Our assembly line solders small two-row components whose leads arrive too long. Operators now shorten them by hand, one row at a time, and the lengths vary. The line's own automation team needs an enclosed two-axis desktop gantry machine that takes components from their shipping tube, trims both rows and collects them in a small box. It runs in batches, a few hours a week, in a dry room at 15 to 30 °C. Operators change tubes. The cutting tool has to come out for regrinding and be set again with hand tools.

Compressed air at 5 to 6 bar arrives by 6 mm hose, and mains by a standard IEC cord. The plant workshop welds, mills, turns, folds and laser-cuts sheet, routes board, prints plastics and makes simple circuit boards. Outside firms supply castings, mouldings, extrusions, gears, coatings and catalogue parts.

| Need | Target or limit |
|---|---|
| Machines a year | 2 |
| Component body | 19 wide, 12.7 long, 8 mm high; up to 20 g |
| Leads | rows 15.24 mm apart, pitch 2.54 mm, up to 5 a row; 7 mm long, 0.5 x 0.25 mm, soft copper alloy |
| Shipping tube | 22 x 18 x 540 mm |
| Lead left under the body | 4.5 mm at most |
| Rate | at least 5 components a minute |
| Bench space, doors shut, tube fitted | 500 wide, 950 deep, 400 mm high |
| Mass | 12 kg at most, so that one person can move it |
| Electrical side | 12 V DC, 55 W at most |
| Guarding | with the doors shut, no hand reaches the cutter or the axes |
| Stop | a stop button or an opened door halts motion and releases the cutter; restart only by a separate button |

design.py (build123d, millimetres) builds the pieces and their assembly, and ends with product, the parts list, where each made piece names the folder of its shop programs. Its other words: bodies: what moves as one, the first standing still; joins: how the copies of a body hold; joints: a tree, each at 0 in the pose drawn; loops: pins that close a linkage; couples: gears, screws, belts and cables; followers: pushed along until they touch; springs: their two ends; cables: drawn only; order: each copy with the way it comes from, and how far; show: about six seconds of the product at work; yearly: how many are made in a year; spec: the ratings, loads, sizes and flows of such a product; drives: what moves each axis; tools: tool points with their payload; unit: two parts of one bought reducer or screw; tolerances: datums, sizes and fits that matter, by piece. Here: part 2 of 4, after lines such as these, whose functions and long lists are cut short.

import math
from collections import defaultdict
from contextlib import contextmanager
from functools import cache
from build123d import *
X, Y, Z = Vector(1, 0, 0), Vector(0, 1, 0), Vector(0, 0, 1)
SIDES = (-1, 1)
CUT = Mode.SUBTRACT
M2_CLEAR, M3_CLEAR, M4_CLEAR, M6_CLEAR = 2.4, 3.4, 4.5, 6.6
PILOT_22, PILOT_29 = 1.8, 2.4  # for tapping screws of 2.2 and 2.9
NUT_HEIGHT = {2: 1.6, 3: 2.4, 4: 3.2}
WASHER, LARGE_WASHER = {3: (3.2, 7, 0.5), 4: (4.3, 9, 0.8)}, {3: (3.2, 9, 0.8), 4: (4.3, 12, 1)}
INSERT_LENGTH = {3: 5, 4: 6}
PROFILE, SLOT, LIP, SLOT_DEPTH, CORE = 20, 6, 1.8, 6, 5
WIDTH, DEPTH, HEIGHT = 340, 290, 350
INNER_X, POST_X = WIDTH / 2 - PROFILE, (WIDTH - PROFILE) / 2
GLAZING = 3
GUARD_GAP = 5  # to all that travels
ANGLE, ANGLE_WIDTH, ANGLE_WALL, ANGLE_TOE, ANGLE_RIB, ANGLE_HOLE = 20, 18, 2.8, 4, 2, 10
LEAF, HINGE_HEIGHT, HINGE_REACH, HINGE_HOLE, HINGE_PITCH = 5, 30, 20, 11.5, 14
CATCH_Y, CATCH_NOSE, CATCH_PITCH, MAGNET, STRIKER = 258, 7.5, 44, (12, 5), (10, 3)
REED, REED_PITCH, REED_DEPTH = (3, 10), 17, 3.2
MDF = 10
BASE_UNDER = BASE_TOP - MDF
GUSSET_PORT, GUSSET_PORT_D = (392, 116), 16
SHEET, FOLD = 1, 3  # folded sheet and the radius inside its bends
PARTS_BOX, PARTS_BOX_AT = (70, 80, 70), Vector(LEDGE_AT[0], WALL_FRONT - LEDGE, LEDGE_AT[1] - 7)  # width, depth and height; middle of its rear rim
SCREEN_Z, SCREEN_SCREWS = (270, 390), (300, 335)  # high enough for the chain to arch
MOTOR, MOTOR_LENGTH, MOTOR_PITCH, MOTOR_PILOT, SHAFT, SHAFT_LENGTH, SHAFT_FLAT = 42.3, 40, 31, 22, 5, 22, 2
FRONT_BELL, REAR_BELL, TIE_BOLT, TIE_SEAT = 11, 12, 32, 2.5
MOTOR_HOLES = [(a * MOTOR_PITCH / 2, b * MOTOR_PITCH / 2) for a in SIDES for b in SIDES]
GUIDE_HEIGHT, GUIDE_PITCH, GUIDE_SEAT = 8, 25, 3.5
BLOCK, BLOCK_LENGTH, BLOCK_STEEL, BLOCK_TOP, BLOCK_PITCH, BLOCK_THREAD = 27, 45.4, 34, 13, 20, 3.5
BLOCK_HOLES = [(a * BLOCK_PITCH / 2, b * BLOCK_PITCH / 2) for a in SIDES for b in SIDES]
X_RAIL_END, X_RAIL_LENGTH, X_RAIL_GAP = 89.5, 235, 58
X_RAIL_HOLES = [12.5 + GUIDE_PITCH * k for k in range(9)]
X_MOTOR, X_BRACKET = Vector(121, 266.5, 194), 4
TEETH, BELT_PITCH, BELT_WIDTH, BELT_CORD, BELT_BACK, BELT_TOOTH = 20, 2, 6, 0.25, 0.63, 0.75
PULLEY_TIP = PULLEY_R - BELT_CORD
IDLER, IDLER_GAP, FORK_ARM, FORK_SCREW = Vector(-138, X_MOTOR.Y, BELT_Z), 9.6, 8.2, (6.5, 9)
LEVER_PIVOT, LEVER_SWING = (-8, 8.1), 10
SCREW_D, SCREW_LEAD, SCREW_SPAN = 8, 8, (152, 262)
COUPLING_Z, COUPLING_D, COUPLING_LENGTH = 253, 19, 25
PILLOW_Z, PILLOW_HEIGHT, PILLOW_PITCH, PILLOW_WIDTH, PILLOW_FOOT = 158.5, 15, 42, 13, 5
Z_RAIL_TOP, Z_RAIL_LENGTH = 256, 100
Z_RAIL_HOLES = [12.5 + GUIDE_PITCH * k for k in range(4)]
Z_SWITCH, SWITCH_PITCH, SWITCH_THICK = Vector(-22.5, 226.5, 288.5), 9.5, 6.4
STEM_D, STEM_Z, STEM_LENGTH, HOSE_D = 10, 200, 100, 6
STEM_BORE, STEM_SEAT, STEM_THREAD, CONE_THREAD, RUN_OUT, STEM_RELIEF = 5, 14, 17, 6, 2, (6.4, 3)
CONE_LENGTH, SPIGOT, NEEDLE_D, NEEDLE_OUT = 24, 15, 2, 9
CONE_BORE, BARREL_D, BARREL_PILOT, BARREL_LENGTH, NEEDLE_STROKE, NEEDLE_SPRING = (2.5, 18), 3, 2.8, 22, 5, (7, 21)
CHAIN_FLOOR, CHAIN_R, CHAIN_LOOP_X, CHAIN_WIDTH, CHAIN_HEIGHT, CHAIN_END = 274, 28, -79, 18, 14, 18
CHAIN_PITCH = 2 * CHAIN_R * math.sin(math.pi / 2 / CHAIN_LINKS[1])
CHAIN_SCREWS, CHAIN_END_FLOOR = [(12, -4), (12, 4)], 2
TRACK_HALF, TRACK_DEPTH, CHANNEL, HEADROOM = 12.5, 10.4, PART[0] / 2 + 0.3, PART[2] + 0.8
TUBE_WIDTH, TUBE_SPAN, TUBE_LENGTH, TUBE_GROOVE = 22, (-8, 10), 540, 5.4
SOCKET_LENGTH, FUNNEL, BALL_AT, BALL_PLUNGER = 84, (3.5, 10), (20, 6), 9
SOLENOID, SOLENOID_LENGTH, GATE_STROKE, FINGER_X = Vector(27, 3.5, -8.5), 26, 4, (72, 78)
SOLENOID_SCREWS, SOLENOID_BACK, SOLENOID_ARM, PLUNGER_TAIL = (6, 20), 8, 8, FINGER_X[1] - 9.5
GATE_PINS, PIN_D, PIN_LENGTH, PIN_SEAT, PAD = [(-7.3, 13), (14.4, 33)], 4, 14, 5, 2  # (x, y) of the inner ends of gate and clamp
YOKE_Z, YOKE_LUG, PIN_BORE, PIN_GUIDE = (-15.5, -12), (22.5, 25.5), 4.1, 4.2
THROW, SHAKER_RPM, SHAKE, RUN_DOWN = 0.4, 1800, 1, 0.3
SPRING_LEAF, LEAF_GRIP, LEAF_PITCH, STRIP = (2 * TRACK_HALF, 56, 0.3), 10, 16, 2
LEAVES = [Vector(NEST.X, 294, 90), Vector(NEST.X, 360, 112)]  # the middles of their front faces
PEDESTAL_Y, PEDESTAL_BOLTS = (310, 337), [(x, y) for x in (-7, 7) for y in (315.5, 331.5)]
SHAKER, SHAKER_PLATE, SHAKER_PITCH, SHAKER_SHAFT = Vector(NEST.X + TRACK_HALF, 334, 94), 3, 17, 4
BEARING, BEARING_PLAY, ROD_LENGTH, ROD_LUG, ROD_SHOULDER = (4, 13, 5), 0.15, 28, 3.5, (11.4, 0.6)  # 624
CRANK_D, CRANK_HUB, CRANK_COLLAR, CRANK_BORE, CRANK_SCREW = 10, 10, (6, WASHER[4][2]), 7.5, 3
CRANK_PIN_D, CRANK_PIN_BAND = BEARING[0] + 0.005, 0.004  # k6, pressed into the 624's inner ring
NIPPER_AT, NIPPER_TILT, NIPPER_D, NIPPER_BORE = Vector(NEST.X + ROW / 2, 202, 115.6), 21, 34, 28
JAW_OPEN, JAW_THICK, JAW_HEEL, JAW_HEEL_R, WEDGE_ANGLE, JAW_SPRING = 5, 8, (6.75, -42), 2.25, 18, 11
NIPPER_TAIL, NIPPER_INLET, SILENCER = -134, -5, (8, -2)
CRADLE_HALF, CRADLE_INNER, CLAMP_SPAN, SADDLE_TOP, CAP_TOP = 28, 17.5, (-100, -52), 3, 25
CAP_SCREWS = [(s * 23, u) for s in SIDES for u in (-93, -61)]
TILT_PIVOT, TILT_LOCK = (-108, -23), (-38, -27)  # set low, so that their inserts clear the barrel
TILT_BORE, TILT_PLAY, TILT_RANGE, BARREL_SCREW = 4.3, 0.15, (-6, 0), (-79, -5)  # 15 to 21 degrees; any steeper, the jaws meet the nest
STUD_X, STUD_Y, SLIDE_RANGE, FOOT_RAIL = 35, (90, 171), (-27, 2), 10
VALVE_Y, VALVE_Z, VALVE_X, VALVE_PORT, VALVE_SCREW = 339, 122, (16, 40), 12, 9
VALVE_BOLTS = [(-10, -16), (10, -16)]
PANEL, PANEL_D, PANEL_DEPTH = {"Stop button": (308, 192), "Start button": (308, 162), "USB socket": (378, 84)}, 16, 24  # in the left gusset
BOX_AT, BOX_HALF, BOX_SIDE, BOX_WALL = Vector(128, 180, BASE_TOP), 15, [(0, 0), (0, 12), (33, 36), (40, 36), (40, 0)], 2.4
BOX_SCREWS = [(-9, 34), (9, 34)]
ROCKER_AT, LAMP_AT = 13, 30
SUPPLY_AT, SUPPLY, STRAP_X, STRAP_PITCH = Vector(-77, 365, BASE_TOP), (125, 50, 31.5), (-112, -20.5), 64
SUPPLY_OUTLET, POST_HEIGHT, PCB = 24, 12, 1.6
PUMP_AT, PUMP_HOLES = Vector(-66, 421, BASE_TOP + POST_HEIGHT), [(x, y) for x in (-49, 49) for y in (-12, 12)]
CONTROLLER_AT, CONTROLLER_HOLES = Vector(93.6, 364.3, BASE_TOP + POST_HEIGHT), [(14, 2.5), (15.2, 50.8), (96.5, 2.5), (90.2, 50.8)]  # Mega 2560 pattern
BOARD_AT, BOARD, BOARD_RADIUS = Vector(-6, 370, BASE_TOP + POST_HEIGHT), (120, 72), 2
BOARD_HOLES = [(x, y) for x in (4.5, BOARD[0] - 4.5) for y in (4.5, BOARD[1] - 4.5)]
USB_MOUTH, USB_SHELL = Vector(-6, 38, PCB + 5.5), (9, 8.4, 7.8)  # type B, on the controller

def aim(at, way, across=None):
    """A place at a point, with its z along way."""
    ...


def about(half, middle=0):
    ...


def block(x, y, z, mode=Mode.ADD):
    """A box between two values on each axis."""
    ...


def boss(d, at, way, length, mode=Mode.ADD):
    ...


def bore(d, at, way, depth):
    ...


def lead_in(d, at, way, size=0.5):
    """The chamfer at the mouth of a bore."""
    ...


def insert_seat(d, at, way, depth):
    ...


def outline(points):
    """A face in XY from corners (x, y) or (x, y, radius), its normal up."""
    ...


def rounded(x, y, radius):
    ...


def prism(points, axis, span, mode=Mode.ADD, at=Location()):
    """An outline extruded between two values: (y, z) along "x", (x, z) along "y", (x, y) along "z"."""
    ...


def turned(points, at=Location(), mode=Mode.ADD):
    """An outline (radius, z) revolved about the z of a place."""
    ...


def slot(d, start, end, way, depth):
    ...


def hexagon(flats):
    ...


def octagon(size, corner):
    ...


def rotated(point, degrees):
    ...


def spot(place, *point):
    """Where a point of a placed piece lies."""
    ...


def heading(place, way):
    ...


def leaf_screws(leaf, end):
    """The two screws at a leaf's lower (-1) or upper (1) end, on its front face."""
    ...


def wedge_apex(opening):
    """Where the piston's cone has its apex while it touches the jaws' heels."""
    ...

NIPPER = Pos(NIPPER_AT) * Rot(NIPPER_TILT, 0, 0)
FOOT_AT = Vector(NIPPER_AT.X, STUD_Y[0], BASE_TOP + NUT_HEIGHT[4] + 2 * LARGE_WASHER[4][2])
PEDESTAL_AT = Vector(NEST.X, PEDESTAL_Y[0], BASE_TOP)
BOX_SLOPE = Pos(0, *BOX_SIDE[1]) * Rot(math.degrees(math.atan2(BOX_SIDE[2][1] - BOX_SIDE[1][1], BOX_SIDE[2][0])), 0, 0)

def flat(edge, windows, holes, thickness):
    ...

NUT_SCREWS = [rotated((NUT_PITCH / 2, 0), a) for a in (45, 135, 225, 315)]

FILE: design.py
@cache
def make_pedestal():
    """Origin: on the base, at the middle of its front edge. It carries the leaves and the shaker's motor, and reaches over the supply."""
    motor, (front, rear) = SHAKER - PEDESTAL_AT, (at - PEDESTAL_AT for at in LEAVES)
    depth, seat, grip, under = PEDESTAL_Y[1] - PEDESTAL_Y[0], front.Y + SPRING_LEAF[2], LEAF_GRIP - SPRING_LEAF[1] / 2, SUPPLY[2] + 3
    deck = motor.Z - 15
    with BuildPart() as pedestal:
        prism([(0, 0), (depth, 0), (depth, under, 2), (rear.Y, under, 2), (rear.Y, rear.Z + grip), (rear.Y - 9, rear.Z + grip), (rear.Y - 9, deck, 2), (seat + 10, deck),
               (seat + 3, front.Z + grip), (seat, front.Z + grip), (seat, front.Z + grip - LEAF_GRIP - 2), (0, front.Z + grip - LEAF_GRIP - 6, 3)], "x", about(TRACK_HALF))
        prism([(motor.Y - 16, deck), (motor.Y - 13, motor.Z + 13, 8), (motor.Y + 13, motor.Z + 13, 8), (rear.Y - 8, rear.Z + grip), (rear.Y - 8, deck)], "x",
              (motor.X - SHAKER_PLATE, motor.X))
        bore(7.2, motor, -X, SHAKER_PLATE)
        lead_in(7.2, motor, -X)
        for s in SIDES:
            bore(M3_CLEAR, motor + Y * s * SHAKER_PITCH / 2, -X, SHAKER_PLATE)
        for at in leaf_screws(0, -1):
            insert_seat(3, at - PEDESTAL_AT + Y * SPRING_LEAF[2], Y, 7)
        for at in leaf_screws(1, -1):
            insert_seat(3, at - PEDESTAL_AT, -Y, 7)
        for x, y in PEDESTAL_BOLTS:
            insert_seat(4, (x, y - PEDESTAL_AT.Y, 0), Z, 10)
    return pedestal.part


@cache
def make_shaker_rod():
    """Origin: the crank's eye; the other eye lies along x. The bearings are bonded in against a shoulder; the epoxy fills the print's scatter."""
    (_, outer, width), (opening, shoulder) = BEARING, ROD_SHOULDER
    with BuildPart() as rod:
        block((0, ROD_LENGTH), about(4), (-shoulder, width))
        for x in (0, ROD_LENGTH):
            boss(outer + 6, (x, 0, -shoulder), Z, shoulder + width)
            bore(outer + BEARING_PLAY, (x, 0, 0), Z, width)
            bore(opening, (x, 0, 0), -Z, shoulder)
            lead_in(outer + BEARING_PLAY, (x, 0, width), -Z, 0.4)
    return rod.part


@cache
def make_cradle_foot():
    """Origin: underneath, between the front studs. The rails' slots set the nipper along y."""
    pivot, lock = (spot(NIPPER, 0, *p) - FOOT_AT for p in (TILT_PIVOT, TILT_LOCK))
    inner, gap = CRADLE_INNER - TILT_PLAY, CRADLE_HALF + 0.5
    with BuildPart() as foot:
        block(about(gap), (6, 104), (0, 5))
        for s in SIDES:
            prism(rounded(sorted((s * gap, s * (STUD_X + 6))), (-12, 114), 1), "z", (0, FOOT_RAIL))
            prism([(33, 5), (38, 23, 3), (70, 23, 3), (74, 15), (104, 15, 3), (104, 5)], "x", sorted((s * (CRADLE_INNER + 0.5), s * gap)))
            for y in (0, STUD_Y[1] - STUD_Y[0]):
                slot(M4_CLEAR, (s * STUD_X, y - SLIDE_RANGE[1] + 0.25, 0), (s * STUD_X, y - SLIDE_RANGE[0] - 0.25, 0), Z, FOOT_RAIL)
        prism([(pivot.Y - 7, 5), (pivot.Y - 5.5, pivot.Z + 5.2, 5), (pivot.Y + 5.5, pivot.Z + 5.2, 5), (pivot.Y + 7, 5)], "x", about(inner))
        prism([(lock.Y - 10, 5), (lock.Y - 6, lock.Z + 5.5, 5), (lock.Y + 8, lock.Z + 5.5, 5), (104, 5)], "x", about(inner))
        block(about(8), (lock.Y - 12, 105), (lock.Z + 1, lock.Z + 6), CUT)  # room for the nose at the flattest setting
        for s in SIDES:
            for at in (pivot, lock):
                insert_seat(4, at + X * s * inner, -X * s, 10)
    return foot.part


@cache
def make_tilt_body():
    """In the nipper's own axes. The arms turn on the front screws and are locked in the rear slots."""
    arm = [(-118, SADDLE_TOP, 4), (-16, SADDLE_TOP, 11), (-24, -24, 20), (-35, -43, 4), (-50, -37, 3), (-46, -18, 4), (-96, -18, 4), (-102, -30, 4), (-118, -30, 6)]
    reach = [a - b for a, b in zip(TILT_LOCK, TILT_PIVOT)]
    ends = [[a + b for a, b in zip(TILT_PIVOT, rotated(reach, angle))] for angle in (0.2, -TILT_RANGE[0] - 0.2)]
    with BuildPart() as body:
        block(about(CRADLE_INNER + 1), CLAMP_SPAN, (-22, SADDLE_TOP))
        for s in SIDES:
            prism(arm, "x", sorted((s * CRADLE_INNER, s * CRADLE_HALF)))
        bore(NIPPER_D + 0.06, (0, CLAMP_SPAN[0], 0), Y, CLAMP_SPAN[1] - CLAMP_SPAN[0])
        block(about(NIPPER_D / 2 + 0.03), CLAMP_SPAN, (0, SADDLE_TOP), CUT)
        bore(TILT_BORE, (-CRADLE_HALF, *TILT_PIVOT), X, 2 * CRADLE_HALF)
        slot(M4_CLEAR, (-CRADLE_HALF, *ends[0]), (-CRADLE_HALF, *ends[1]), X, 2 * CRADLE_HALF)
        for x, u in CAP_SCREWS:
            insert_seat(4, (x, u, SADDLE_TOP), -Z, 10)
        insert_seat(4, (CRADLE_HALF, *BARREL_SCREW), -X, CRADLE_HALF - 12)
    return body.part


@cache
def make_cradle_cap():
    with BuildPart() as cap:
        prism(rounded(about(CRADLE_HALF), CLAMP_SPAN, 1.5), "z", (SADDLE_TOP + 1, CAP_TOP))
        bore(NIPPER_D + 0.06, (0, CLAMP_SPAN[0], 0), Y, CLAMP_SPAN[1] - CLAMP_SPAN[0])
        for x, u in CAP_SCREWS:
            bore(M4_CLEAR, (x, u, CAP_TOP), -Z, CAP_TOP)
    return cap.part


@cache
def make_switch_box():
    """Origin: on the base, at the middle of its front edge."""
    inner, down = BOX_HALF - BOX_WALL, heading(BOX_SLOPE, -Z)
    room = [(BOX_WALL, 0), (BOX_WALL, 10.8), (33.8, 33.6), (37.6, 33.6), (37.6, 0)]
    with BuildPart() as box:
        prism(BOX_SIDE, "x", about(BOX_HALF))
        prism(room, "x", about(inner), CUT)
        for x, y in BOX_SCREWS:
            block(about(4, x), about(4, y), (0, 33.7))
            bore(PILOT_29, (x, y, 0), Z, 12)
        bore(15.2, spot(BOX_SLOPE, 0, ROCKER_AT, 0), down, BOX_WALL + 0.1)
        bore(5.1, spot(BOX_SLOPE, 0, LAMP_AT, 0), down, BOX_WALL + 0.1)
        bore(6, (0, BOX_SIDE[-1][0], 7), -Y, BOX_WALL)
    return box.part


def valve_bracket(count):
    """Origin: on the gusset, level with the valves' undersides."""
    reach = VALVE_X[count - 1] + 11
    with BuildPart() as bracket:
        prism([(0, 0), (reach, 0), (reach, -3), (4, -3, 1), (4, -23), (0, -23)], "y", about(16))
        prism([(3, -2), (reach, -2), (reach, -9), (3, -22)], "y", about(1.5))
        for y, z in VALVE_BOLTS:
            bore(M4_CLEAR, (0, y, z), X, 4)
        for x in VALVE_X[:count]:
            for s in SIDES:
                bore(M4_CLEAR, (x, s * VALVE_SCREW, 0), -Z, 3)
    return bracket.part


@cache
def make_single_valve_bracket():
    return valve_bracket(1)


@cache
def make_twin_valve_bracket():
    return valve_bracket(2)


def supply_strap(stop):
    half, top, toe = SUPPLY[1] / 2 + 0.3, SUPPLY[2], STRAP_PITCH / 2 + 4.5
    side = [(half, top), (half, 0), (toe, 0), (toe, 3), (half + 2.5, 3), (half + 2.5, top + 2.5, 2)]
    with BuildPart() as strap:
        prism([*side, *((-p[0], *p[1:]) for p in side[::-1])], "x", (-6, 6 + stop))
        for s in SIDES:
            bore(M3_CLEAR, (0, s * STRAP_PITCH / 2, 0), Z, 3)
        if stop:
            block((6.2, 6 + stop), about(half), (0, top))
            bore(11, (6, 0, SUPPLY_OUTLET), X, stop)
    return strap.part


@cache
def make_supply_strap():
    return supply_strap(0)


@cache
def make_supply_end_strap():
    """Its end wall takes the push of the mains plug."""
    return supply_strap(3)


# Folded pieces

@cache
def make_rear_screen():
    """Origin: on the bench, under the middle of the guard's rear face. It encloses the drag chain; the vacuum hose enters by the notch at the right."""
    (low, high), inner, room, bend = SCREEN_Z, INNER_X + 0.5, CHAIN_WIDTH + 2 * GUARD_GAP, FOLD + SHEET
    side, back, edge = inner + SHEET, room + SHEET, WIDTH / 2 - 2
    half = [(edge, 0), (edge, SHEET), (side, SHEET, FOLD), (side, back, bend)]
    with BuildPart() as screen:
        prism([*half, *((-p[0], *p[1:]) for p in half[::-1]), (-inner, 0, bend), (-inner, room, FOLD), (inner, room, FOLD), (inner, 0, bend)], "z", (low, high))
        # lid, folded forward and down to the roof's edge
        block(about(inner - FOLD), (room, back), (high - 6, high), CUT)
        roof = HEIGHT + GLAZING
        prism([(-SHEET, roof + 0.5), (-SHEET, high, bend), (back, high, bend), (back, high - 6), (room, high - 6), (room, high - SHEET, FOLD),
               (0, high - SHEET, FOLD), (0, roof + 0.5)], "x", about(inner - bend))
        for s in SIDES:  # the flanges end at the roof
            block(sorted((s * (inner - 1), s * (edge + 1))), (-1, bend), (roof, high), CUT)
        block((inner - 1, side + 1), about(6, 10.5), (low, 288), CUT)
        for s in SIDES:
            for z in SCREEN_SCREWS:
                bore(M4_CLEAR, (s * POST_X, 0, z), Y, SHEET)
    return screen.part


@cache
def make_parts_box():
    """Origin: the middle of its rear rim, on the ledge's face. The ledge's nose passes the window; the corners stay open by 4, too little for a part."""
    (wide, deep, high), bend = PARTS_BOX, FOLD + SHEET

    def tray(start, end):
        return [(start, 0), (start, -high, bend), (end, -high, bend), (end, 0), (end - SHEET, 0), (end - SHEET, SHEET - high, FOLD),
                (start + SHEET, SHEET - high, FOLD), (start + SHEET, 0)]

    with BuildPart() as box:
        prism(tray(-deep, 0), "x", about(wide / 2 - bend))
        prism(tray(*about(wide / 2)), "y", (bend - deep, -bend))
        block(about(15), (-SHEET, 0), (-14.5, -6), CUT)
    return box.part


# Turned pieces

@cache
def make_stem():
    """The hose is cemented into its top; the cone is screwed into its foot, M6, and seals on its shoulder."""
    r, seat, thread, relief, depth = STEM_D / 2, HOSE_D / 2, CONE_THREAD / 2, STEM_RELIEF[0] / 2, STEM_RELIEF[1]
    with BuildPart() as stem:
        turned([(relief + 0.2, 0), (r - 0.5, 0), (r, 0.5), (r, STEM_LENGTH - 0.5), (r - 0.5, STEM_LENGTH), (seat + 0.4, STEM_LENGTH), (seat, STEM_LENGTH - 0.4),
                (seat, STEM_LENGTH - STEM_SEAT), (STEM_BORE / 2, STEM_LENGTH - STEM_SEAT), (STEM_BORE / 2, STEM_THREAD), (thread, STEM_THREAD),
                (thread, depth), (relief, depth), (relief, 0.2)])
    return stem.part


CONE = [(2.4, -CONE_LENGTH), (3.4, -9), (4.5, -8), (4.5, 0), (CONE_THREAD / 2, 0), (CONE_THREAD / 2, SPIGOT - 0.7), (CONE_THREAD / 2 - 0.7, SPIGOT)]


@cache
def make_nozzle_cone():
    """The needle's barrel is pressed into its tip."""
    r, pilot, seat = CONE_BORE[0] / 2, BARREL_PILOT / 2, BARREL_LENGTH - CONE_LENGTH
    with BuildPart() as cone:
        turned([*CONE, (r, SPIGOT), (r, -0.6 * r), (pilot, -0.6 * pilot), (pilot, seat), (BARREL_D / 2, seat), (BARREL_D / 2, -CONE_LENGTH)])
    return cone.part


CRANK = [(CRANK_D / 2, -CRANK_COLLAR[1] - CRANK_HUB), (CRANK_D / 2, -CRANK_COLLAR[1]), (CRANK_COLLAR[0] / 2, -CRANK_COLLAR[1]), (CRANK_COLLAR[0] / 2, 0),
         (CRANK_PIN_D / 2, 0), (CRANK_PIN_D / 2, BEARING[2] - 0.4), (CRANK_PIN_D / 2 - 0.4, BEARING[2])]


@cache
def make_crank():
    """Origin: the root of its pin. The bore for the motor's shaft lies off centre by the throw; the set screw is M3."""
    back, r = CRANK[0][1], SHAKER_SHAFT / 2
    with BuildPart() as crank:
        turned([(0, back), *CRANK, (0, BEARING[2])])
        turned([(0, 0), (r, 0), (r, CRANK_BORE), (0, CRANK_BORE + 0.6 * r)], Pos(-THROW, 0, back), CUT)
        lead_in(SHAKER_SHAFT, (-THROW, 0, back), Z, 0.3)
        bore(3, (0, 0, back + CRANK_SCREW), X, CRANK_D)
    return crank.part


@cache
def make_driver_board():
    return flat(rounded((0, BOARD[0]), (0, BOARD[1]), BOARD_RADIUS), [], [(x, y, 3.2) for x, y in BOARD_HOLES], PCB)


# Bought units

@cache
def make_corner_bracket():
    """Die-cast 20 x 20 gusset; its legs run along x and z."""
    inner = ANGLE_WIDTH / 2 - ANGLE_RIB
    with BuildPart() as bracket:
        prism([(0, 0), (ANGLE, 0), (ANGLE, ANGLE_TOE), (ANGLE_TOE, ANGLE), (0, ANGLE)], "y", about(ANGLE_WIDTH / 2))
        block((ANGLE_WALL, ANGLE), about(inner), (ANGLE_WALL, ANGLE), CUT)
        bore(M4_CLEAR, (ANGLE_HOLE, 0, 0), Z, ANGLE_WALL)
        bore(M4_CLEAR, (0, 0, ANGLE_HOLE), X, ANGLE_WALL)
    return bracket.part


@cache
def make_bracket_cap():
    out = ANGLE + 1.5
    with BuildPart() as cap:
        prism([(ANGLE, 0), (out, 0), (out, ANGLE_TOE + 0.6), (ANGLE_TOE + 0.6, out), (0, out), (0, ANGLE), (ANGLE_TOE, ANGLE), (ANGLE, ANGLE_TOE)], "y",
             about(ANGLE_WIDTH / 2))
        prism([(ANGLE + 0.2, ANGLE_TOE), (ANGLE_TOE, ANGLE + 0.2), (ANGLE_WALL, ANGLE), (ANGLE_WALL, 15.5), (15.5, ANGLE_WALL), (ANGLE, ANGLE_WALL)], "y",
             about(ANGLE_WIDTH / 2 - ANGLE_RIB + 0.02))
        prism([(14.6, 0), (14.6, 5.6), (5.6, 14.6), (0, 14.6), (0, 0)], "y", about(ANGLE_WIDTH / 2), CUT)
    return cap.part

@cache
def make_hammer_nut():
    """For a 6 mm slot, which runs along x; z = 0 is the profile's face. Its spring keeps it where it is put."""
    with BuildPart() as nut:
        turned([(2, -0.5), (2.9, -0.5), (2.9, -LIP), (5.2, -LIP), (5.2, -3.5), (4.2, -4.5), (2.7, -4.5), (2.7, -SLOT_DEPTH), (2.2, -SLOT_DEPTH), (2.2, -4.5), (2, -4.5)])
        block(about(2.9), about(6), (-SLOT_DEPTH, 0), Mode.INTERSECT)
    return nut.part


def hinge_leaf(side, knuckles):
    """Nylon hinge 30 x 40; its pin is the z axis and its back lies at x = -5."""
    with BuildPart() as leaf:
        prism([(side * 5.2, -HINGE_HEIGHT / 2), (side * HINGE_REACH, -HINGE_HEIGHT / 2, 6), (side * HINGE_REACH, HINGE_HEIGHT / 2, 6),
             (side * 5.2, HINGE_HEIGHT / 2)], "x", (-LEAF, 0))
        for low, high in knuckles:
            boss(9.6, (0, 0, low), Z, high - low)
            block((-LEAF + 0.2, 0), (0, side * 6), (low, high))
        for s in SIDES:
            turned([(0, 0), (4.55, 0), (2.15, -2.4), (2.15, -LEAF), (0, -LEAF)], aim((0, side * HINGE_HOLE, s * HINGE_PITCH / 2), X), CUT)
        boss(4 if side < 0 else 4.1, (0, 0, -HINGE_HEIGHT / 2), Z, HINGE_HEIGHT, Mode.ADD if side < 0 else CUT)
    return leaf.part


@cache
def make_hinge_post_leaf():
    return hinge_leaf(-1, [(-HINGE_HEIGHT / 2, -9), (9, HINGE_HEIGHT / 2)])


@cache
def make_hinge_door_leaf():
    return hinge_leaf(1, [(-8.9, 8.9)])


def ring(outer, inner, low, high):
    with BuildPart() as part:
        turned([(inner / 2, low), (outer / 2, low), (outer / 2, high), (inner / 2, high)])
    return part.part


def disc(d, thickness):
    with BuildPart() as part:
        boss(d, (0, 0, 0), Z, thickness)
        chamfer(part.edges().filter_by(GeomType.CIRCLE), 0.15)
    return part.part


@cache
def make_striker():
    return disc(*STRIKER)


@cache
def make_magnet():
    return ring(MAGNET[0], 4, 0, MAGNET[1])


@cache
def make_door_switch():
    return disc(*REED)


@cache
def make_rubber_foot():
    with BuildPart() as foot:
        turned([(0, 0), (7.5, 0, 3), (10, BASE_UNDER), (2, BASE_UNDER), (2, BASE_UNDER - 9), (0, BASE_UNDER - 9)])
    return foot.part


@cache
def make_motor_front():
    with BuildPart() as bell:
        prism(octagon(MOTOR, 4), "z", (-FRONT_BELL, 0))
        boss(MOTOR_PILOT, (0, 0, 0), Z, 2)
        bore(SHAFT + 0.06, (0, 0, 2), -Z, 13)
        turned([(8, -FRONT_BELL), (17, -FRONT_BELL), (17, -4), (8, -4)], mode=CUT)
        for x, y in MOTOR_HOLES:
            bore(3, (x, y, 0), -Z, FRONT_BELL)
    return bell.part


@cache
def make_motor_stator():
    with BuildPart() as stator:
        prism(octagon(MOTOR - 0.3, 6), "z", (REAR_BELL - MOTOR_LENGTH, -FRONT_BELL))
        bore(22.4, (0, 0, -FRONT_BELL), -Z, 17)
        for angle in range(0, 360, 45):  # slots between the eight poles
            prism([(12.5, -2), (17.5, -4), (17.5, 4), (12.5, 2)], "z", (-MOTOR_LENGTH, 0), CUT, Rot(0, 0, angle + 22.5))
        for x, y in MOTOR_HOLES:
            bore(3.2, (x, y, 0), -Z, MOTOR_LENGTH)
    return stator.part


@cache
def make_motor_rear():
    top = REAR_BELL - MOTOR_LENGTH
    with BuildPart() as bell:
        prism(octagon(MOTOR, 4), "z", (-MOTOR_LENGTH, top))
        block((MOTOR / 2 - 1, MOTOR / 2 + 3), about(8), (-MOTOR_LENGTH + 1, top - 2))
        bore(SHAFT + 0.06, (0, 0, top), -Z, 9)
        turned([(8, top), (17, top), (17, top - 7), (8, top - 7)], mode=CUT)
        for x, y in MOTOR_HOLES:
            bore(3.2, (x, y, -MOTOR_LENGTH), Z, REAR_BELL)
            bore(6, (x, y, -MOTOR_LENGTH), Z, TIE_SEAT)
    return bell.part


@cache
def make_motor_tie_bolt():
    return pan_head(3, shank(3, TIE_BOLT), 5.5, 2)


@cache
def make_motor_plug():
    with BuildPart() as plug:
        block((MOTOR / 2 + 3, MOTOR / 2 + 9), about(7), (-MOTOR_LENGTH + 3, -MOTOR_LENGTH + 8))
        block((MOTOR / 2 + 3, MOTOR / 2 + 7), about(2), (-MOTOR_LENGTH + 2, -MOTOR_LENGTH + 3))  # key
    return plug.part


@cache
def make_motor_rotor():
    with BuildPart() as rotor:
        turned([(0, -36), (SHAFT / 2, -36), (SHAFT / 2, -27.9), (11, -27.9), (11, -11.1), (SHAFT / 2, -11.1), (SHAFT / 2, SHAFT_LENGTH - 0.4),
             (SHAFT / 2 - 0.4, SHAFT_LENGTH), (0, SHAFT_LENGTH)])
        block((SHAFT_FLAT, 3), about(3), (4, SHAFT_LENGTH), CUT)
    return rotor.part


def guide_rail(length, holes):
    """It runs from x = 0 toward -x and stands on z = 0."""
    side = [(6, 0), (6, 4.2), (5.1, 4.9), (5.1, 5.9), (6, 6.6), (6, GUIDE_HEIGHT - 0.4), (5.6, GUIDE_HEIGHT)]
    with BuildPart() as rail:
        prism([*side, *((-y, z) for y, z in side[::-1])], "x", (-length, 0))
        for x in holes:
            bore(3.5, (-x, 0, 0), Z, GUIDE_HEIGHT)
            bore(6, (-x, 0, GUIDE_SEAT), Z, GUIDE_HEIGHT)
    return rail.part


@cache
def make_x_rail():
    return guide_rail(X_RAIL_LENGTH, X_RAIL_HOLES)


@cache
def make_z_rail():
    return guide_rail(Z_RAIL_LENGTH, Z_RAIL_HOLES)


def block_section(half, top):
    side = [(half, top), (half, 3), (6.04, 3), (6.04, 4.25), (5.15, 4.95), (5.15, 5.85), (6.04, 6.55), (6.04, GUIDE_HEIGHT + 0.04)]
    return [*side, *((-y, z) for y, z in side[::-1])]


@cache
def make_guide_block():
    with BuildPart() as runner:
        prism(block_section(BLOCK / 2, BLOCK_TOP), "x", about(BLOCK_STEEL / 2))
        for x, y in BLOCK_HOLES:
            bore(3, (x, y, BLOCK_TOP), -Z, BLOCK_THREAD)
    return runner.part


@cache
def make_block_seal():
    with BuildPart() as seal:
        prism(block_section(BLOCK / 2 - 0.3, BLOCK_TOP - 0.4), "x", (BLOCK_STEEL / 2, BLOCK_LENGTH / 2))
    return seal.part


def belt_wheel():
    """The toothed part of a pulley, about z = 0."""
    boss(2 * PULLEY_TIP, (0, 0, -3.6), Z, 7.2)
    for k in range(TEETH):
        bore(1.3, (*rotated((PULLEY_TIP - 0.15, 0), 360 * k / TEETH), -3.5), Z, 7)


@cache
def make_pulley():
    with BuildPart() as pulley:
        belt_wheel()
        boss(16, (0, 0, 3.5), Z, 1.5)
        boss(16, (0, 0, -3.5), -Z, 7.5)
        bore(SHAFT, (0, 0, -11), Z, 16)
        bore(3, (0, 0, -7.5), X, 8)
    return pulley.part


@cache
def make_idler():
    with BuildPart() as idler:
        belt_wheel()
        for s in SIDES:
            boss(18, (0, 0, s * 3.5), Z * s, 0.8)
        bore(8, (0, 0, -5), Z, 10)
    return idler.part


@cache
def make_idler_race():
    with BuildPart() as race:
        turned([(1.5, -IDLER_GAP / 2), (2.5, -IDLER_GAP / 2), (2.5, -4.2), (3.97, -4.2), (3.97, 4.2), (2.5, 4.2), (2.5, IDLER_GAP / 2), (1.5, IDLER_GAP / 2)])
    return race.part


@cache
def make_belt():
    """Origin: the pulley's middle."""
    span = X_MOTOR.X - IDLER.X
    tooth = [(-0.6, PULLEY_TIP + 0.1), (-0.4, PULLEY_TIP - BELT_TOOTH), (0.4, PULLEY_TIP - BELT_TOOTH), (0.6, PULLEY_TIP + 0.1)]
    teeth = [outline([(x - at, s * y) for x, y in tooth]) for at in range(6, int(span) - 4, BELT_PITCH) for s in SIDES]
    with BuildPart() as belt:
        with BuildSketch():
            with Locations((-span / 2, 0)):
                SlotCenterToCenter(span, 2 * (PULLEY_TIP + BELT_BACK))
                SlotCenterToCenter(span, 2 * PULLEY_TIP, mode=CUT)
            add(teeth)
        extrude(amount=BELT_WIDTH / 2, both=True)
    return belt.part


@cache
def make_coupling():
    with BuildPart() as coupling:
        boss(COUPLING_D, (0, 0, 0), Z, COUPLING_LENGTH)
        chamfer(coupling.edges().filter_by(GeomType.CIRCLE), 0.5)
        for k in range(5):
            turned([(6, 8.3 + 2 * k), (10, 8.3 + 2 * k), (10, 8.8 + 2 * k), (6, 8.8 + 2 * k)], mode=CUT)
        bore(SCREW_D, (0, 0, 0), Z, SCREW_SPAN[1] - COUPLING_Z)
        bore(SHAFT, (0, 0, 0), Z, COUPLING_LENGTH)
        for z in (4, COUPLING_LENGTH - 4):
            bore(3, (0, 0, z), X, 10)
    return coupling.part


@cache
def make_lead_screw():
    length, r = SCREW_SPAN[1] - SCREW_SPAN[0], SCREW_D / 2
    threads = [p for z in range(19, length - 10, 2) for p in ((r, z), (r - 0.9, z + 0.25), (r - 0.9, z + 0.95), (r, z + 1.2))]
    with BuildPart() as screw:
        turned([(0, 0), (r - 0.6, 0), (r, 0.6), *threads, (r, length - 0.6), (r - 0.6, length), (0, length)])
    return screw.part


@cache
def make_lead_nut():
    with BuildPart() as nut:
        turned([(4.04, -10), (5.1, -10), (5.1, 0), (11, 0), (11, 3.5), (5.1, 3.5), (5.1, 5), (4.04, 5)])
        for x, y in NUT_SCREWS:
            bore(3.5, (x, y, 0), Z, 3.5)
    return nut.part


@cache
def make_pillow_block():
    """KP08; the shaft is the z axis and the foot lies at +y."""
    with BuildPart() as housing:
        prism(rounded(about(27), about(PILLOW_WIDTH / 2), 3), "y", (PILLOW_HEIGHT - PILLOW_FOOT, PILLOW_HEIGHT))
        boss(27, (0, 0, -PILLOW_WIDTH / 2), Z, PILLOW_WIDTH)
        prism([(-13, 0), (13, 0), (15.5, PILLOW_HEIGHT - 1), (-15.5, PILLOW_HEIGHT - 1)], "z", about(PILLOW_WIDTH / 2 - 1))
        bore(12.1, (0, 0, -7), Z, 14)
        bore(16.1, (0, 0, -3.05), Z, 6.1)
        for s in SIDES:
            bore(22, (0, 0, s * 4.5), Z * s, 3)
            bore(5, (s * PILLOW_PITCH / 2, PILLOW_HEIGHT, 0), -Y, PILLOW_FOOT)
    return housing.part


@cache
def make_pillow_race():
    with BuildPart() as race:
        turned([(4, -5), (6, -5), (6, -3), (8, -3), (8, 3), (6, 3), (6, 11.5), (4, 11.5)])
        bore(3, (0, 0, 9), X, 7)
    return race.part


@cache
def make_needle_barrel():
    """Origin: its mouth."""
    r, guide, (collar, seat) = BARREL_D / 2 + 0.02, NEEDLE_D / 2 + 0.02, NEEDLE_SPRING
    with BuildPart() as barrel:
        turned([(guide, 0), (r, 0), (r, BARREL_LENGTH - 0.3), (r - 0.3, BARREL_LENGTH), (0.7, BARREL_LENGTH), (0.7, seat), (1.25, seat), (1.25, collar - 3), (guide, collar - 3)])
    return barrel.part


@cache
def make_needle():
    """Origin: the barrel's mouth. Its inner collar keeps it in, and its outer one ends the stroke."""
    r, collar = NEEDLE_D / 2, NEEDLE_SPRING[0]
    with BuildPart() as needle:
        turned([(0.6, -NEEDLE_OUT), (r, -NEEDLE_OUT), (r, -NEEDLE_STROKE - 1), (1.4, -NEEDLE_STROKE - 1), (1.4, -NEEDLE_STROKE), (r, -NEEDLE_STROKE), (r, collar - 3),
                (1.22, collar - 3), (1.22, collar), (0.6, collar)])
    return needle.part


@cache
def make_needle_spring():
    """Wire 0.25, 18 turns, free length 19."""
    return ring(2.3, 1.8, *NEEDLE_SPRING)


@cache
def make_suction_cup():
    with BuildPart() as cup:
        turned([(0.9, 3), (1.7, 3), (1.7, -0.6), (3, -2), (2.5, -2), (0.6, -0.6), (0.6, 0), (0.9, 0)])
    return cup.part


@cache
def make_lever_switch():
    """Subminiature switch, its holes on the x axis; it lies on z = 0 with the lever at +y."""
    with BuildPart() as switch:
        block(about(9.9), (-2.9, 7.3), (0, SWITCH_THICK))
        for z in ((0, 1.35), (5.05, SWITCH_THICK)):
            block(about(1.2, LEVER_PIVOT[0]), (7, 9), z)
        bore(0.86, (*LEVER_PIVOT, 0), Z, SWITCH_THICK)
        for x in (-8, 0, 8):
            block(about(0.3, x), (-6.3, -2.8), (1.7, 4.7))
        for s in SIDES:
            bore(M2_CLEAR, (s * SWITCH_PITCH / 2, 0, 0), Z, SWITCH_THICK)
    return switch.part


@cache
def make_switch_lever():
    x, y = LEVER_PIVOT
    with BuildPart() as lever:
        prism([(x, y), (x, y + 0.35), (9.5, 11.1), (9.5, 10.75)], "z", (1.4, 5))
        boss(0.8, (x, y, 0), Z, SWITCH_THICK)
    return lever.part


def chain_eyes(x):
    """The outer cheeks of a link, round the pin at x."""
    for s in SIDES:
        boss(CHAIN_HEIGHT - 2.4, (x, s * (CHAIN_WIDTH / 2 - 1), 0), Y * s, 1)
        bore(3.1, (x, s * (CHAIN_WIDTH / 2 - 1), 0), Y * s, 1)


def chain_pins(x):
    for s in SIDES:
        boss(CHAIN_HEIGHT - 2.4, (x, s * (CHAIN_WIDTH / 2 - 2.1), 0), Y * s, 1)
        boss(3, (x, s * (CHAIN_WIDTH / 2 - 1.5), 0), Y * s, 1.5)


@cache
def make_chain_link():
    """Its eyes lie at x = 0, its pins one pitch on."""
    half, high, room = CHAIN_WIDTH / 2, CHAIN_HEIGHT / 2, CHAIN_HEIGHT - 2.2
    with BuildPart() as link:
        prism([(0.1, -high), (CHAIN_PITCH - 0.1, -high), (CHAIN_PITCH - 1.9, high), (1.9, high)], "y", about(half))
        block((-1, CHAIN_PITCH + 1), about(half - 2.1), about(high - 1.2), CUT)
        for x in (0, CHAIN_PITCH):
            block(about(3.2, x), about(half - 2.1), about(high), CUT)
        bore(room, (0, 1 - half, 0), Y, CHAIN_WIDTH - 2)
        for s in SIDES:
            bore(room, (CHAIN_PITCH, s * (half - 1.1), 0), Y * s, 2)
        chain_eyes(0)
        chain_pins(CHAIN_PITCH)
    return link.part


def chain_end(pinned):
    """Origin: under the chain's last pin."""
    half, pin, room = CHAIN_WIDTH / 2, Pos(0, 0, CHAIN_HEIGHT / 2), CHAIN_HEIGHT - 2.2
    with BuildPart() as end:
        prism([(1.9, 0), (CHAIN_END, 0), (CHAIN_END, CHAIN_HEIGHT), (1.9, CHAIN_HEIGHT)], "y", about(half))
        block((0, CHAIN_END), about(half - 2.1), (CHAIN_END_FLOOR, CHAIN_HEIGHT - 1.2), CUT)
        block((8, CHAIN_END), about(half - 2.1), (CHAIN_END_FLOOR, CHAIN_HEIGHT), CUT)
        with Locations(pin):
            if pinned:
                for s in SIDES:
                    bore(room, (0, s * (half - 1.1), 0), Y * s, 2)
                chain_pins(0)
            else:
                bore(room, (0, 1 - half, 0), Y, CHAIN_WIDTH - 2)
                chain_eyes(0)
        for x, y in CHAIN_SCREWS:
            bore(3.2, (x, y, 0), Z, CHAIN_END_FLOOR)
    return end.part


@cache
def make_fixed_chain_end():
    return chain_end(True)


@cache
def make_moving_chain_end():
    return chain_end(False)


@cache
def make_stick_tube():
    """It runs along y; z = 0 is the rib that the parts ride on."""
    half, (low, high) = TUBE_WIDTH / 2, TUBE_SPAN

    def section(wall):
        side = [(2 + wall / 2, high - wall - 0.8), (2.8 + wall / 2, high - wall), (half - wall, high - wall), (half - wall, low + wall), (TUBE_GROOVE + wall, low + wall),
                (TUBE_GROOVE + wall, wall - 0.7)]
        return [*side, *((-x, z) for x, z in side[::-1])]

    with BuildPart() as tube:
        prism(section(0), "y", (0, TUBE_LENGTH))
        prism(section(0.7), "y", (0, TUBE_LENGTH), CUT)
    return tube.part


@cache
def make_ball_plunger():
    """Origin: the tip of its ball, which bears on the tube's side with 6 N."""
    with BuildPart() as plunger:
        turned([(0, 0.6), (1.6, 0.6), (2, 1), (2, BALL_PLUNGER + 0.6), (0, BALL_PLUNGER + 0.6)])
        with Locations((0, 0, 1.25)):
            Sphere(1.25)
        prism(hexagon(2), "z", (BALL_PLUNGER - 1.4, BALL_PLUNGER + 0.6), CUT)
    return plunger.part


@cache
def make_solenoid_frame():
    """Open-frame solenoid along x; its back lies at y = 8."""
    with BuildPart() as frame:
        block((0, SOLENOID_LENGTH), about(SOLENOID_BACK), about(7))
        block((1.5, SOLENOID_LENGTH - 1.5), (-6.6, 5.5), about(7), CUT)
        bore(6.1, (SOLENOID_LENGTH, 0, 0), -X, 2)
        bore(4.1, (0, 0, 0), X, 2)
        for x in SOLENOID_SCREWS:
            bore(3, (x, SOLENOID_BACK, 0), -Y, 2.5)
    return frame.part


@cache
def make_solenoid_coil():
    with BuildPart() as coil:
        prism(rounded((-6.5, 5.4), about(6.8), 4), "x", (1.5, SOLENOID_LENGTH - 1.5))
        bore(6.1, (SOLENOID_LENGTH, 0, 0), -X, 16 + GATE_STROKE)
        bore(4.1, (0, 0, 0), X, SOLENOID_LENGTH)
    return coil.part


PUSH_ROD = (YOKE_LUG[0] - 3 - SOLENOID.X, YOKE_LUG[1] + WASHER[3][2] - SOLENOID.X)  # its M3 end


@cache
def make_solenoid_plunger():
    (nose, shoulder), core, end = PUSH_ROD, SOLENOID_LENGTH - 16, PLUNGER_TAIL - SOLENOID.X
    with BuildPart() as plunger:
        turned([(0, nose), (1.5, nose), (1.5, shoulder), (2, shoulder), (2, core), (3, core), (3, end - 4), (4.2, end - 4), (4.2, end - 3.2), (2, end - 3.2), (2, end), (0, end)],
               aim((0, 0, 0), X))
    return plunger.part


@cache
def make_solenoid_spring():
    return ring(7.6, 6.6, 0, PLUNGER_TAIL - 4 - SOLENOID.X - SOLENOID_LENGTH)


@cache
def make_gate_pin():
    with BuildPart() as pin:
        boss(PIN_D, (0, 0, 0), Z, PIN_LENGTH)
        chamfer(pin.edges().filter_by(GeomType.CIRCLE), 0.4)
    return pin.part


@cache
def make_clamp_pad():
    return disc(3.5, PAD)


@cache
def make_shaker_motor():
    """Origin: its face."""
    with BuildPart() as motor:
        turned([(0, -48), (12.2, -48), (12.2, -17), (12.5, -17), (12.5, 0), (3.5, 0), (3.5, 2.5), (0, 2.5)])
        bore(SHAKER_SHAFT + 0.06, (0, 0, 2.5), -Z, 12)
        for s in SIDES:
            bore(3, (0, s * SHAKER_PITCH / 2, 0), -Z, 6)
            block(about(1), about(0.25, s * 9), (-52, -48))
    return motor.part


@cache
def make_shaker_shaft():
    r = SHAKER_SHAFT / 2
    with BuildPart() as shaft:
        turned([(0, -9.4), (r, -9.4), (r, 12.2), (r - 0.3, 12.5), (0, 12.5)])
        block((r - 0.5, r), about(r), (4.5, 12.5), CUT)
    return shaft.part


@cache
def make_inner_ring():
    return ring(6.9, BEARING[0], 0, BEARING[2])


@cache
def make_outer_ring():
    r, width = BEARING[1] / 2, BEARING[2]
    with BuildPart() as outer:
        turned([(3.48, 0.3), (5.1, 0.3), (5.1, 0), (r, 0), (r, width), (5.1, width), (5.1, width - 0.3), (3.48, width - 0.3)])
    return outer.part


@cache
def make_part_sensor():
    """It lies on x = 0 and looks along +y."""
    with BuildPart() as sensor:
        block((0, 6), (-5, 6), about(5))
        bore(M2_CLEAR, (0, 0, 0), X, 6)
        for s in SIDES:
            bore(2.6, (3.5, 6, s * 2), -Y, 1)
    return sensor.part


@cache
def make_sensor_plug():
    with BuildPart() as plug:
        prism(rounded((0.5, 13), (-13, -5), 2), "z", about(4))
    return plug.part


@cache
def make_nipper_cylinder():
    r, along = NIPPER_D / 2, aim((0, 0, 0), Y)
    with BuildPart() as cylinder:
        turned([(0, NIPPER_TAIL), (r - 3, NIPPER_TAIL), (r - 1.5, NIPPER_TAIL + 1.5), (r - 1.5, -119), (r, -116), (r, -48), (NIPPER_BORE / 2, -48),
             (NIPPER_BORE / 2, -112), (0, -112)], along)
        for s in SIDES:
            block(about(r), (NIPPER_TAIL, -119), (s * 11.5, s * r), CUT)
            prism([(9, NIPPER_TAIL + 1), (21, NIPPER_TAIL + 1, 3), (21, -124, 3), (14, -118), (9, -118)], "z", sorted((s * 3, s * 7)))  # lugs of the hand lever
        bore(2.5, (17.5, -128, -8), Z, 16)
        boss(5, (r - 3, -112, 6), X, 6)
        bore(9.7, (NIPPER_INLET, NIPPER_TAIL, 0), Y, 7)  # G1/8
        bore(4, (NIPPER_INLET, NIPPER_TAIL, 0), Y, 23)
        bore(5, (SILENCER[0], NIPPER_TAIL, SILENCER[1]), Y, 5)
    return cylinder.part


@cache
def make_nipper_silencer():
    with BuildPart() as silencer:
        turned([(0, -4), (2.5, -4), (2.5, 0), (4, 0), (4, 10, 1), (0, 10)])
    return silencer.part


@cache
def make_nipper_nose():
    with BuildPart() as nose:
        turned([(5.55, -56), (NIPPER_BORE / 2, -56), (NIPPER_BORE / 2, -22, 30), (11, -2, 10), (7, 8), (0, 8), (0, -38), (11.5, -38), (11.5, -49), (5.55, -49)],
             aim((0, 0, 0), Y))
        for s in SIDES:
            prism([(-40, s * 15), (-32, s * 8), (10, s * 7), (10, s * 15)], "x", about(15), CUT)
        block(about(15), (-38, 10), about(JAW_THICK / 2 + 0.05), CUT)
        bore(5, (0, 0, -9), Z, 18)
    return nose.part


@cache
def make_nipper_pivot():
    with BuildPart() as pivot:
        turned([(0, -9.5), (4, -9.5), (4, -7.3), (2.5, -7.3), (2.5, 7.3), (4, 7.3), (4, 8.6), (3, 9.5), (0, 9.5)])
        block(about(4), about(0.5), (8.5, 10), CUT)
    return pivot.part


@cache
def make_nipper_piston():
    apex, slope = wedge_apex(JAW_OPEN), math.tan(math.radians(WEDGE_ANGLE))
    with BuildPart() as piston:
        turned([(0, -112), (2, -112), (2, -111), (13.9, -111), (13.9, -106.6), (12, -106.6), (12, -103.4), (13.9, -103.4), (13.9, -100), (5.5, -100),
                (5.5, apex - 5.5 / slope), (0.4, apex - 0.4 / slope), (0, apex - 0.4 / slope)], aim((0, 0, 0), Y))
    return piston.part


@cache
def make_piston_seal():
    with BuildPart() as seal:
        Torus(13, 1.2)
    return seal.part


@cache
def make_piston_spring():
    return ring(22, 19, 0, 44)


@cache
def make_jaw_spring():
    return ring(3, 2.2, -4.8, 4.8)


def jaw(side):
    """Drawn shut. The blade's top lies level when the nipper is tilted, and it is bevelled from below."""
    (x, u), r, half = JAW_HEEL, JAW_HEEL_R, JAW_THICK / 2
    plan = [(0.02, 34), (2.5, 34, 2), (6.5, 18, 20), (8.5, 2, 10), (x + r, u), (x - r, u), (x - r + 0.3, -30), (2.5, -10), (0.02, 6)]
    level = Rot(-NIPPER_TILT, 0, 0)
    with BuildPart() as blade:
        prism([(side * p[0], *p[1:]) for p in plan], "z", (-half, 8))
        boss(2 * r, (side * x, u, -half), Z, JAW_THICK)
        prism([(-50, -half), (16, -half), (34, 0), (34, 1.8), (19, 7.56), (10, half), (-50, half)], "x", about(10), Mode.INTERSECT)
        prism([(0, 13.6), (side * 3.5, 7.5), (side * 3.5, 0), (0, 0)], "y", (15, 36), CUT, level)
        bore(15.4, (0, 0, -half), Z, JAW_THICK)
        boss(15, (0, 0, side * 0.03), Z * side, half - 0.03)
        prism([(side * 2, -7), (side * 8, -4), (side * 8, 4), (side * 2, 7)], "z", sorted((side * 0.03, side * half)))
        bore(5.06, (0, 0, -half), Z, JAW_THICK)
        bore(4, (0, JAW_SPRING, 0), X * side, 4)
    return blade.part


@cache
def make_left_jaw():
    return jaw(-1)


@cache
def make_right_jaw():
    return jaw(1)


@cache
def make_valve_body():
    """Its ports face along y."""
    with BuildPart() as body:
        prism(rounded(about(11), about(15), 1), "z", (0, 25))
        boss(8, (0, -3, 25), Z, 35)  # the stem, M8 at its top
        bore(2.5, (0, -15, VALVE_PORT), Y, 30)
        for s in SIDES:
            bore(9.7, (0, s * 15, VALVE_PORT), -Y * s, 7)  # G1/8
            bore(4, (0, s * VALVE_SCREW, 0), Z, 6)
    return body.part


@cache
def make_valve_coil():
    with BuildPart() as coil:
        prism([(-11, -14, 4), (11, -14, 4), (11, 15), (-11, 15)], "z", (25, 55))
        block(about(8), (15, 20), (40, 54))
        bore(8.1, (0, -3, 25), Z, 30)
    return coil.part


@cache
def make_coil_nut():
    with BuildPart() as nut:
        boss(17, (0, -3, 55), Z, 1.2)
        prism([(x, y - 3) for x, y in hexagon(14)], "z", (56.2, 60))
        bore(8, (0, -3, 55), Z, 5)
        lead_in(8, (0, -3, 60), -Z)
    return nut.part


@cache
def make_fitting():
    """Push-in fitting for 6 mm hose, G1/8."""
    with BuildPart() as fitting:
        prism(hexagon(12), "z", (0, 10))
        turned([(0, -5.5), (4.85, -5.5), (4.85, 0), (5.5, 0), (5.5, 13), (4, 13), (4, 14.5), (5.8, 14.5), (5.8, 16), (0, 16)])
        bore(4, (0, 0, -6), Z, 22)
        bore(HOSE_D + 0.1, (0, 0, 2), Z, 14)
    return fitting.part


@cache
def make_blanking_plug():
    with BuildPart() as plug:
        turned([(0, -5.5), (4.85, -5.5), (4.85, 0), (6.5, 0), (6.5, 3), (0, 3)])  # G1/8
        prism(hexagon(5), "z", (-1, 3), CUT)
    return plug.part


@cache
def make_cable_bushing():
    with BuildPart() as bushing:
        turned([(6.8, -MDF), (GUSSET_PORT_D / 2 + 0.2, -MDF), (GUSSET_PORT_D / 2 + 0.2, 0), (10, 0), (10, 1.5), (6.8, 1.5, 1)])
    return bushing.part


@cache
def make_y_fitting():
    """Its two branches point along +y."""
    with BuildPart() as fitting:
        for x, way in ((-6, 1), (6, 1), (0, -1)):
            turned([(0, -2), (5.5, -2, 2), (6.2, 8), (6.2, 16), (4.5, 16), (4.5, 17.5), (5.6, 17.5), (5.6, 19), (0, 19)], aim((x, 0, 0), Y * way))
        for x, way in ((-6, 1), (6, 1), (0, -1)):
            bore(HOSE_D + 0.1, (x, 0, 0), Y * way, 19)
        bore(4, (-6, 0, 0), X, 12)
    return fitting.part


@cache
def make_air_inlet():
    with BuildPart() as union:
        prism(hexagon(17), "z", (0, 5))
        turned([(0, -20), (5.8, -20), (5.8, -17), (7, -17), (7, 0), (5.8, 0), (5.8, 9), (0, 9)])
        bore(HOSE_D + 0.1, (0, 0, -20), Z, 29)
    return union.part


@cache
def make_air_inlet_nut():
    with BuildPart() as nut:
        prism(hexagon(17), "z", (0, 4))
        bore(14, (0, 0, 0), Z, 4)
    return nut.part


@cache
def make_rocker():
    with BuildPart() as rocker:
        turned([(0, -14), (7.5, -14), (7.5, 0), (8.5, 0), (8.5, 1.2), (7.6, 2), (0, 2)])
        boss(12.5, (0, 0, 2), Z, 3)
        prism([(-7, 2.2), (0, 2.8), (7, 5), (7, 6), (-7, 6)], "x", about(7), CUT)
        for s in SIDES:
            prism([(s * 7, -BOX_WALL - 0.05), (s * 8, -BOX_WALL - 0.05), (s * 7.4, -7), (s * 7, -7)], "y", about(1.5))
            block(about(1.4), about(0.3, s * 2.5), (-17, -14))
    return rocker.part


def panel_unit(head):
    """For a 16 mm hole, M16x1; its flange lies on z = 0."""
    turned([(0, -PANEL_DEPTH), (6.5, -PANEL_DEPTH), (6.5, -15), (PANEL_D / 2, -15), (PANEL_D / 2, 0), (9.5, 0), (9.5, 2), *head])


def panel_button(head):
    with BuildPart() as button:
        panel_unit(head)
        for s in SIDES:
            block(about(0.3, s * 3), about(1.4), (-PANEL_DEPTH - 4, -PANEL_DEPTH))
    return button.part


@cache
def make_stop_button():
    return panel_button([(7, 2), (7, 10), (12, 10), (12, 17, 2), (0, 19)])


@cache
def make_start_button():
    return panel_button([(6.5, 2), (6.5, 5, 1), (0, 5)])


@cache
def make_usb_socket():
    with BuildPart() as socket:
        panel_unit([(0, 2)])
        prism(rounded(about(4.17), about(1.28), 1.2), "z", (-4.2, 2), CUT)  # USB type C
    return socket.part


@cache
def make_usb_plug():
    """Type B, angled upward. Origin: the mouth of its socket."""
    with BuildPart() as plug:
        block((0, USB_SHELL[0]), about(USB_SHELL[1] / 2 + 0.02), about(USB_SHELL[2] / 2 + 0.02))
        prism([(0, -6), (-16, -6, 4), (-16, 14, 2), (0, 14, 2)], "y", about(7))
        boss(7, (-8, 0, 14), Z, 8)
    return plug.part


@cache
def make_panel_nut():
    with BuildPart() as nut:
        prism(hexagon(19), "z", (0, 3))
        bore(PANEL_D, (0, 0, 0), Z, 3)
    return nut.part


@cache
def make_cable_tie():
    r = HOSE_D / 2
    with BuildPart() as tie:
        turned([(r, -1.25), (r + 1, -1.25), (r + 1, 1.25), (r, 1.25)])
        block((r + 0.5, r + 4.5), about(2.2), about(2.2))
        block((r + 2, r + 3), (0, 6), about(1.25))
    return tie.part


@cache
def make_lamp():
    with BuildPart() as lamp:
        turned([(0, 0), (2.9, 0), (2.9, 1), (2.5, 1), (2.5, 8.6, 2.4), (0, 8.6)])
        block(about(1.5), about(0.25), (-4, 0))
    return lamp.part


@cache
def make_supply():
    with BuildPart() as supply:
        prism(rounded(about(SUPPLY[1] / 2), (0, SUPPLY[2]), 3), "x", about(SUPPLY[0] / 2))
        block((-SUPPLY[0] / 2, 19 - SUPPLY[0] / 2), about(14), (6, 26), CUT)
        boss(9, (SUPPLY[0] / 2, 0, SUPPLY_OUTLET), X, 4)
    return supply.part


@cache
def make_power_socket():
    """IEC 60320 C14, in the end of the supply; it opens toward -x."""
    with BuildPart() as socket:
        block((0, 19), about(14), (6, 26))
        prism([(-12, 8), (12, 8), (12, 19), (7, 24), (-7, 24), (-12, 19)], "x", (0, 17), CUT)
        for y, z in ((-7, 14), (0, 18), (7, 14)):
            block((2, 17), about(1, y), about(2, z))
    return socket.part

@cache
def make_pump():
    with BuildPart() as pump:
        prism(rounded(about(54), about(17), 4), "z", (0, 2))
        prism(rounded(about(17), (2, 36), 5), "x", (8, 42))
        boss(31, (8, 0, 19), -X, 50)
        for s in SIDES:
            boss(5, (25 + s * 8, -17, 29), -Y, 8)
            bore(3, (25 + s * 8, -25, 29), Y, 10)
        for x, y in PUMP_HOLES:
            bore(M3_CLEAR, (x, y, 0), Z, 2)
    return pump.part


@cache
def make_pump_mount():
    return ring(9, 3, 0, POST_HEIGHT)


@cache
def make_board_spacer():
    with BuildPart() as spacer:
        prism(hexagon(5.5), "z", (0, POST_HEIGHT))
        bore(3, (0, 0, 0), Z, POST_HEIGHT)
    return spacer.part


@cache
def make_controller():
    with BuildPart() as board:
        block((0, 101.6), (0, 53.3), (0, PCB))
        for x, y, height in (((-6, 10), (32, 44), 11), ((-2, 12), (6.5, 15.5), 11), ((47, 61), (20, 34), 1.4), ((20, 86), (49.5, 52), 8.5), ((27, 91), (1.3, 3.8), 8.5),
             ((94, 99), (7, 52), 8.5)):
            block(x, y, (PCB, PCB + height))  # USB socket, jack, processor and three headers
        block((USB_MOUTH.X, USB_MOUTH.X + USB_SHELL[0]), about(USB_SHELL[1] / 2, USB_MOUTH.Y), about(USB_SHELL[2] / 2, USB_MOUTH.Z), CUT)
        for x, y in CONTROLLER_HOLES:
            bore(3.2, (x, y, 0), Z, PCB)
    return board.part


# Standard fasteners

def shank(d, length):
    return [(0, -length), (0.39 * d, -length), (d / 2, 0.12 * d - length)]


@cache
def make_cap_screw(d, length):
    head, key = {2: (3.8, 1.5), 3: (5.5, 2.5), 4: (7, 3), 6: (10, 5)}[d]
    with BuildPart() as screw:
        turned([*shank(d, length), (d / 2, 0), (head / 2, 0), (head / 2, 0.9 * d), (head / 2 - 0.1 * d, d), (0, d)])
        prism(hexagon(key), "z", (0.45 * d, d), CUT)
    return screw.part


@cache
def make_button_screw(d, length):
    with BuildPart() as screw:
        turned([*shank(d, length), (d / 2, 0), (0.95 * d, 0), (0.95 * d, 0.08 * d), (0.72 * d, 0.43 * d, 0.6 * d), (0.39 * d, 0.55 * d), (0, 0.55 * d)])
        prism(hexagon(0.63 * d), "z", (0.2 * d, d), CUT)
    return screw.part


def pan_head(d, stem, head, height):
    with BuildPart() as screw:
        turned([*stem, (d / 2, 0), (head / 2, 0), (head / 2, height, 0.5 * height), (0, height)])
        for wide, long in ((0.12 * d, 0.5 * d), (0.5 * d, 0.12 * d)):
            block(about(wide), about(long), (0.45 * height, height), CUT)
    return screw.part


@cache
def make_pan_screw(d, length):
    return pan_head(d, shank(d, length), *{2: (4, 1.6), 3: (5.6, 2.4), 4: (8, 3.1)}[d])


@cache
def make_cheese_screw(d, length):
    head, height, width = {3: (5.5, 2, 0.8), 4: (7, 2.6, 1.2)}[d]
    with BuildPart() as screw:
        turned([*shank(d, length), (d / 2, 0), (head / 2, 0), (head / 2 - 0.15, height, 0.3), (0, height)])
        block(about(head), about(width / 2), (0.55 * height, height), CUT)
    return screw.part


@cache
def make_tapping_screw(d, length):
    return pan_head(d, [(0, -length), (0.1 * d, -length), (d / 2, 0.8 * d - length)], 1.9 * d, 0.83 * d)


@cache
def make_countersunk_screw(d, length):
    with BuildPart() as screw:
        turned([*shank(d, length), (d / 2, -0.62 * d), (1.12 * d, 0), (0, 0)])
        prism(hexagon(0.63 * d), "z", (-0.44 * d, 0), CUT)
    return screw.part


@cache
def make_set_screw(d, length):
    with BuildPart() as screw:
        turned([*shank(d, length), (d / 2, 0), (0, 0)])
        prism(hexagon(d / 2), "z", (-d / 2, 0), CUT)
    return screw.part


@cache
def make_nut(d):
    flats, height = {2: 4, 3: 5.5, 4: 7}[d], NUT_HEIGHT[d]
    with BuildPart() as nut:
        prism(hexagon(flats), "z", (0, height))
        turned([(d / 2, 0), (flats / 2 - 0.05, 0), (0.6 * flats, 0.18 * height), (0.6 * flats, 0.82 * height), (flats / 2 - 0.05, height), (d / 2, height)],
             mode=Mode.INTERSECT)
    return nut.part


@cache
def make_washer(d):
    return ring(WASHER[d][1], WASHER[d][0], 0, WASHER[d][2])


@cache
def make_large_washer(d):
    return ring(LARGE_WASHER[d][1], LARGE_WASHER[d][0], 0, LARGE_WASHER[d][2])


@cache
def make_insert(d):
    return ring(d + 1, d, -INSERT_LENGTH[d], 0)


# The build, step by step: where each copy lies, what it moves with, and the way it goes in.
# Set screws, the idler's axle and the screws in motors, guide blocks, feeder and shaker go in with locking compound.

places, bodies, joins, order = defaultdict(list), {"frame": []}, [], []
open_steps = [order]


def copy_of(piece, place, body="frame"):
    places[piece].append(place)
    name = f"{piece}-{len(places[piece])}"
    bodies.setdefault(body, []).append(name)
    return name


def step(names, way, travel, **words):
    open_steps[-1].append({"put": names, "from": [round(v, 4) for v in Vector(way).normalized()], "travel": travel, **words})


def put(piece, place, way=Z, travel=40, body="frame", **words):
    name = copy_of(piece, place, body)
    step([name], way, travel, **words)
    return name


def put_unit(parts, way=Z, travel=60):
    """The parts (piece, place, body) of one bought unit go in together."""
    names = [copy_of(*part) for part in parts]
    step(names, way, travel)
    return names
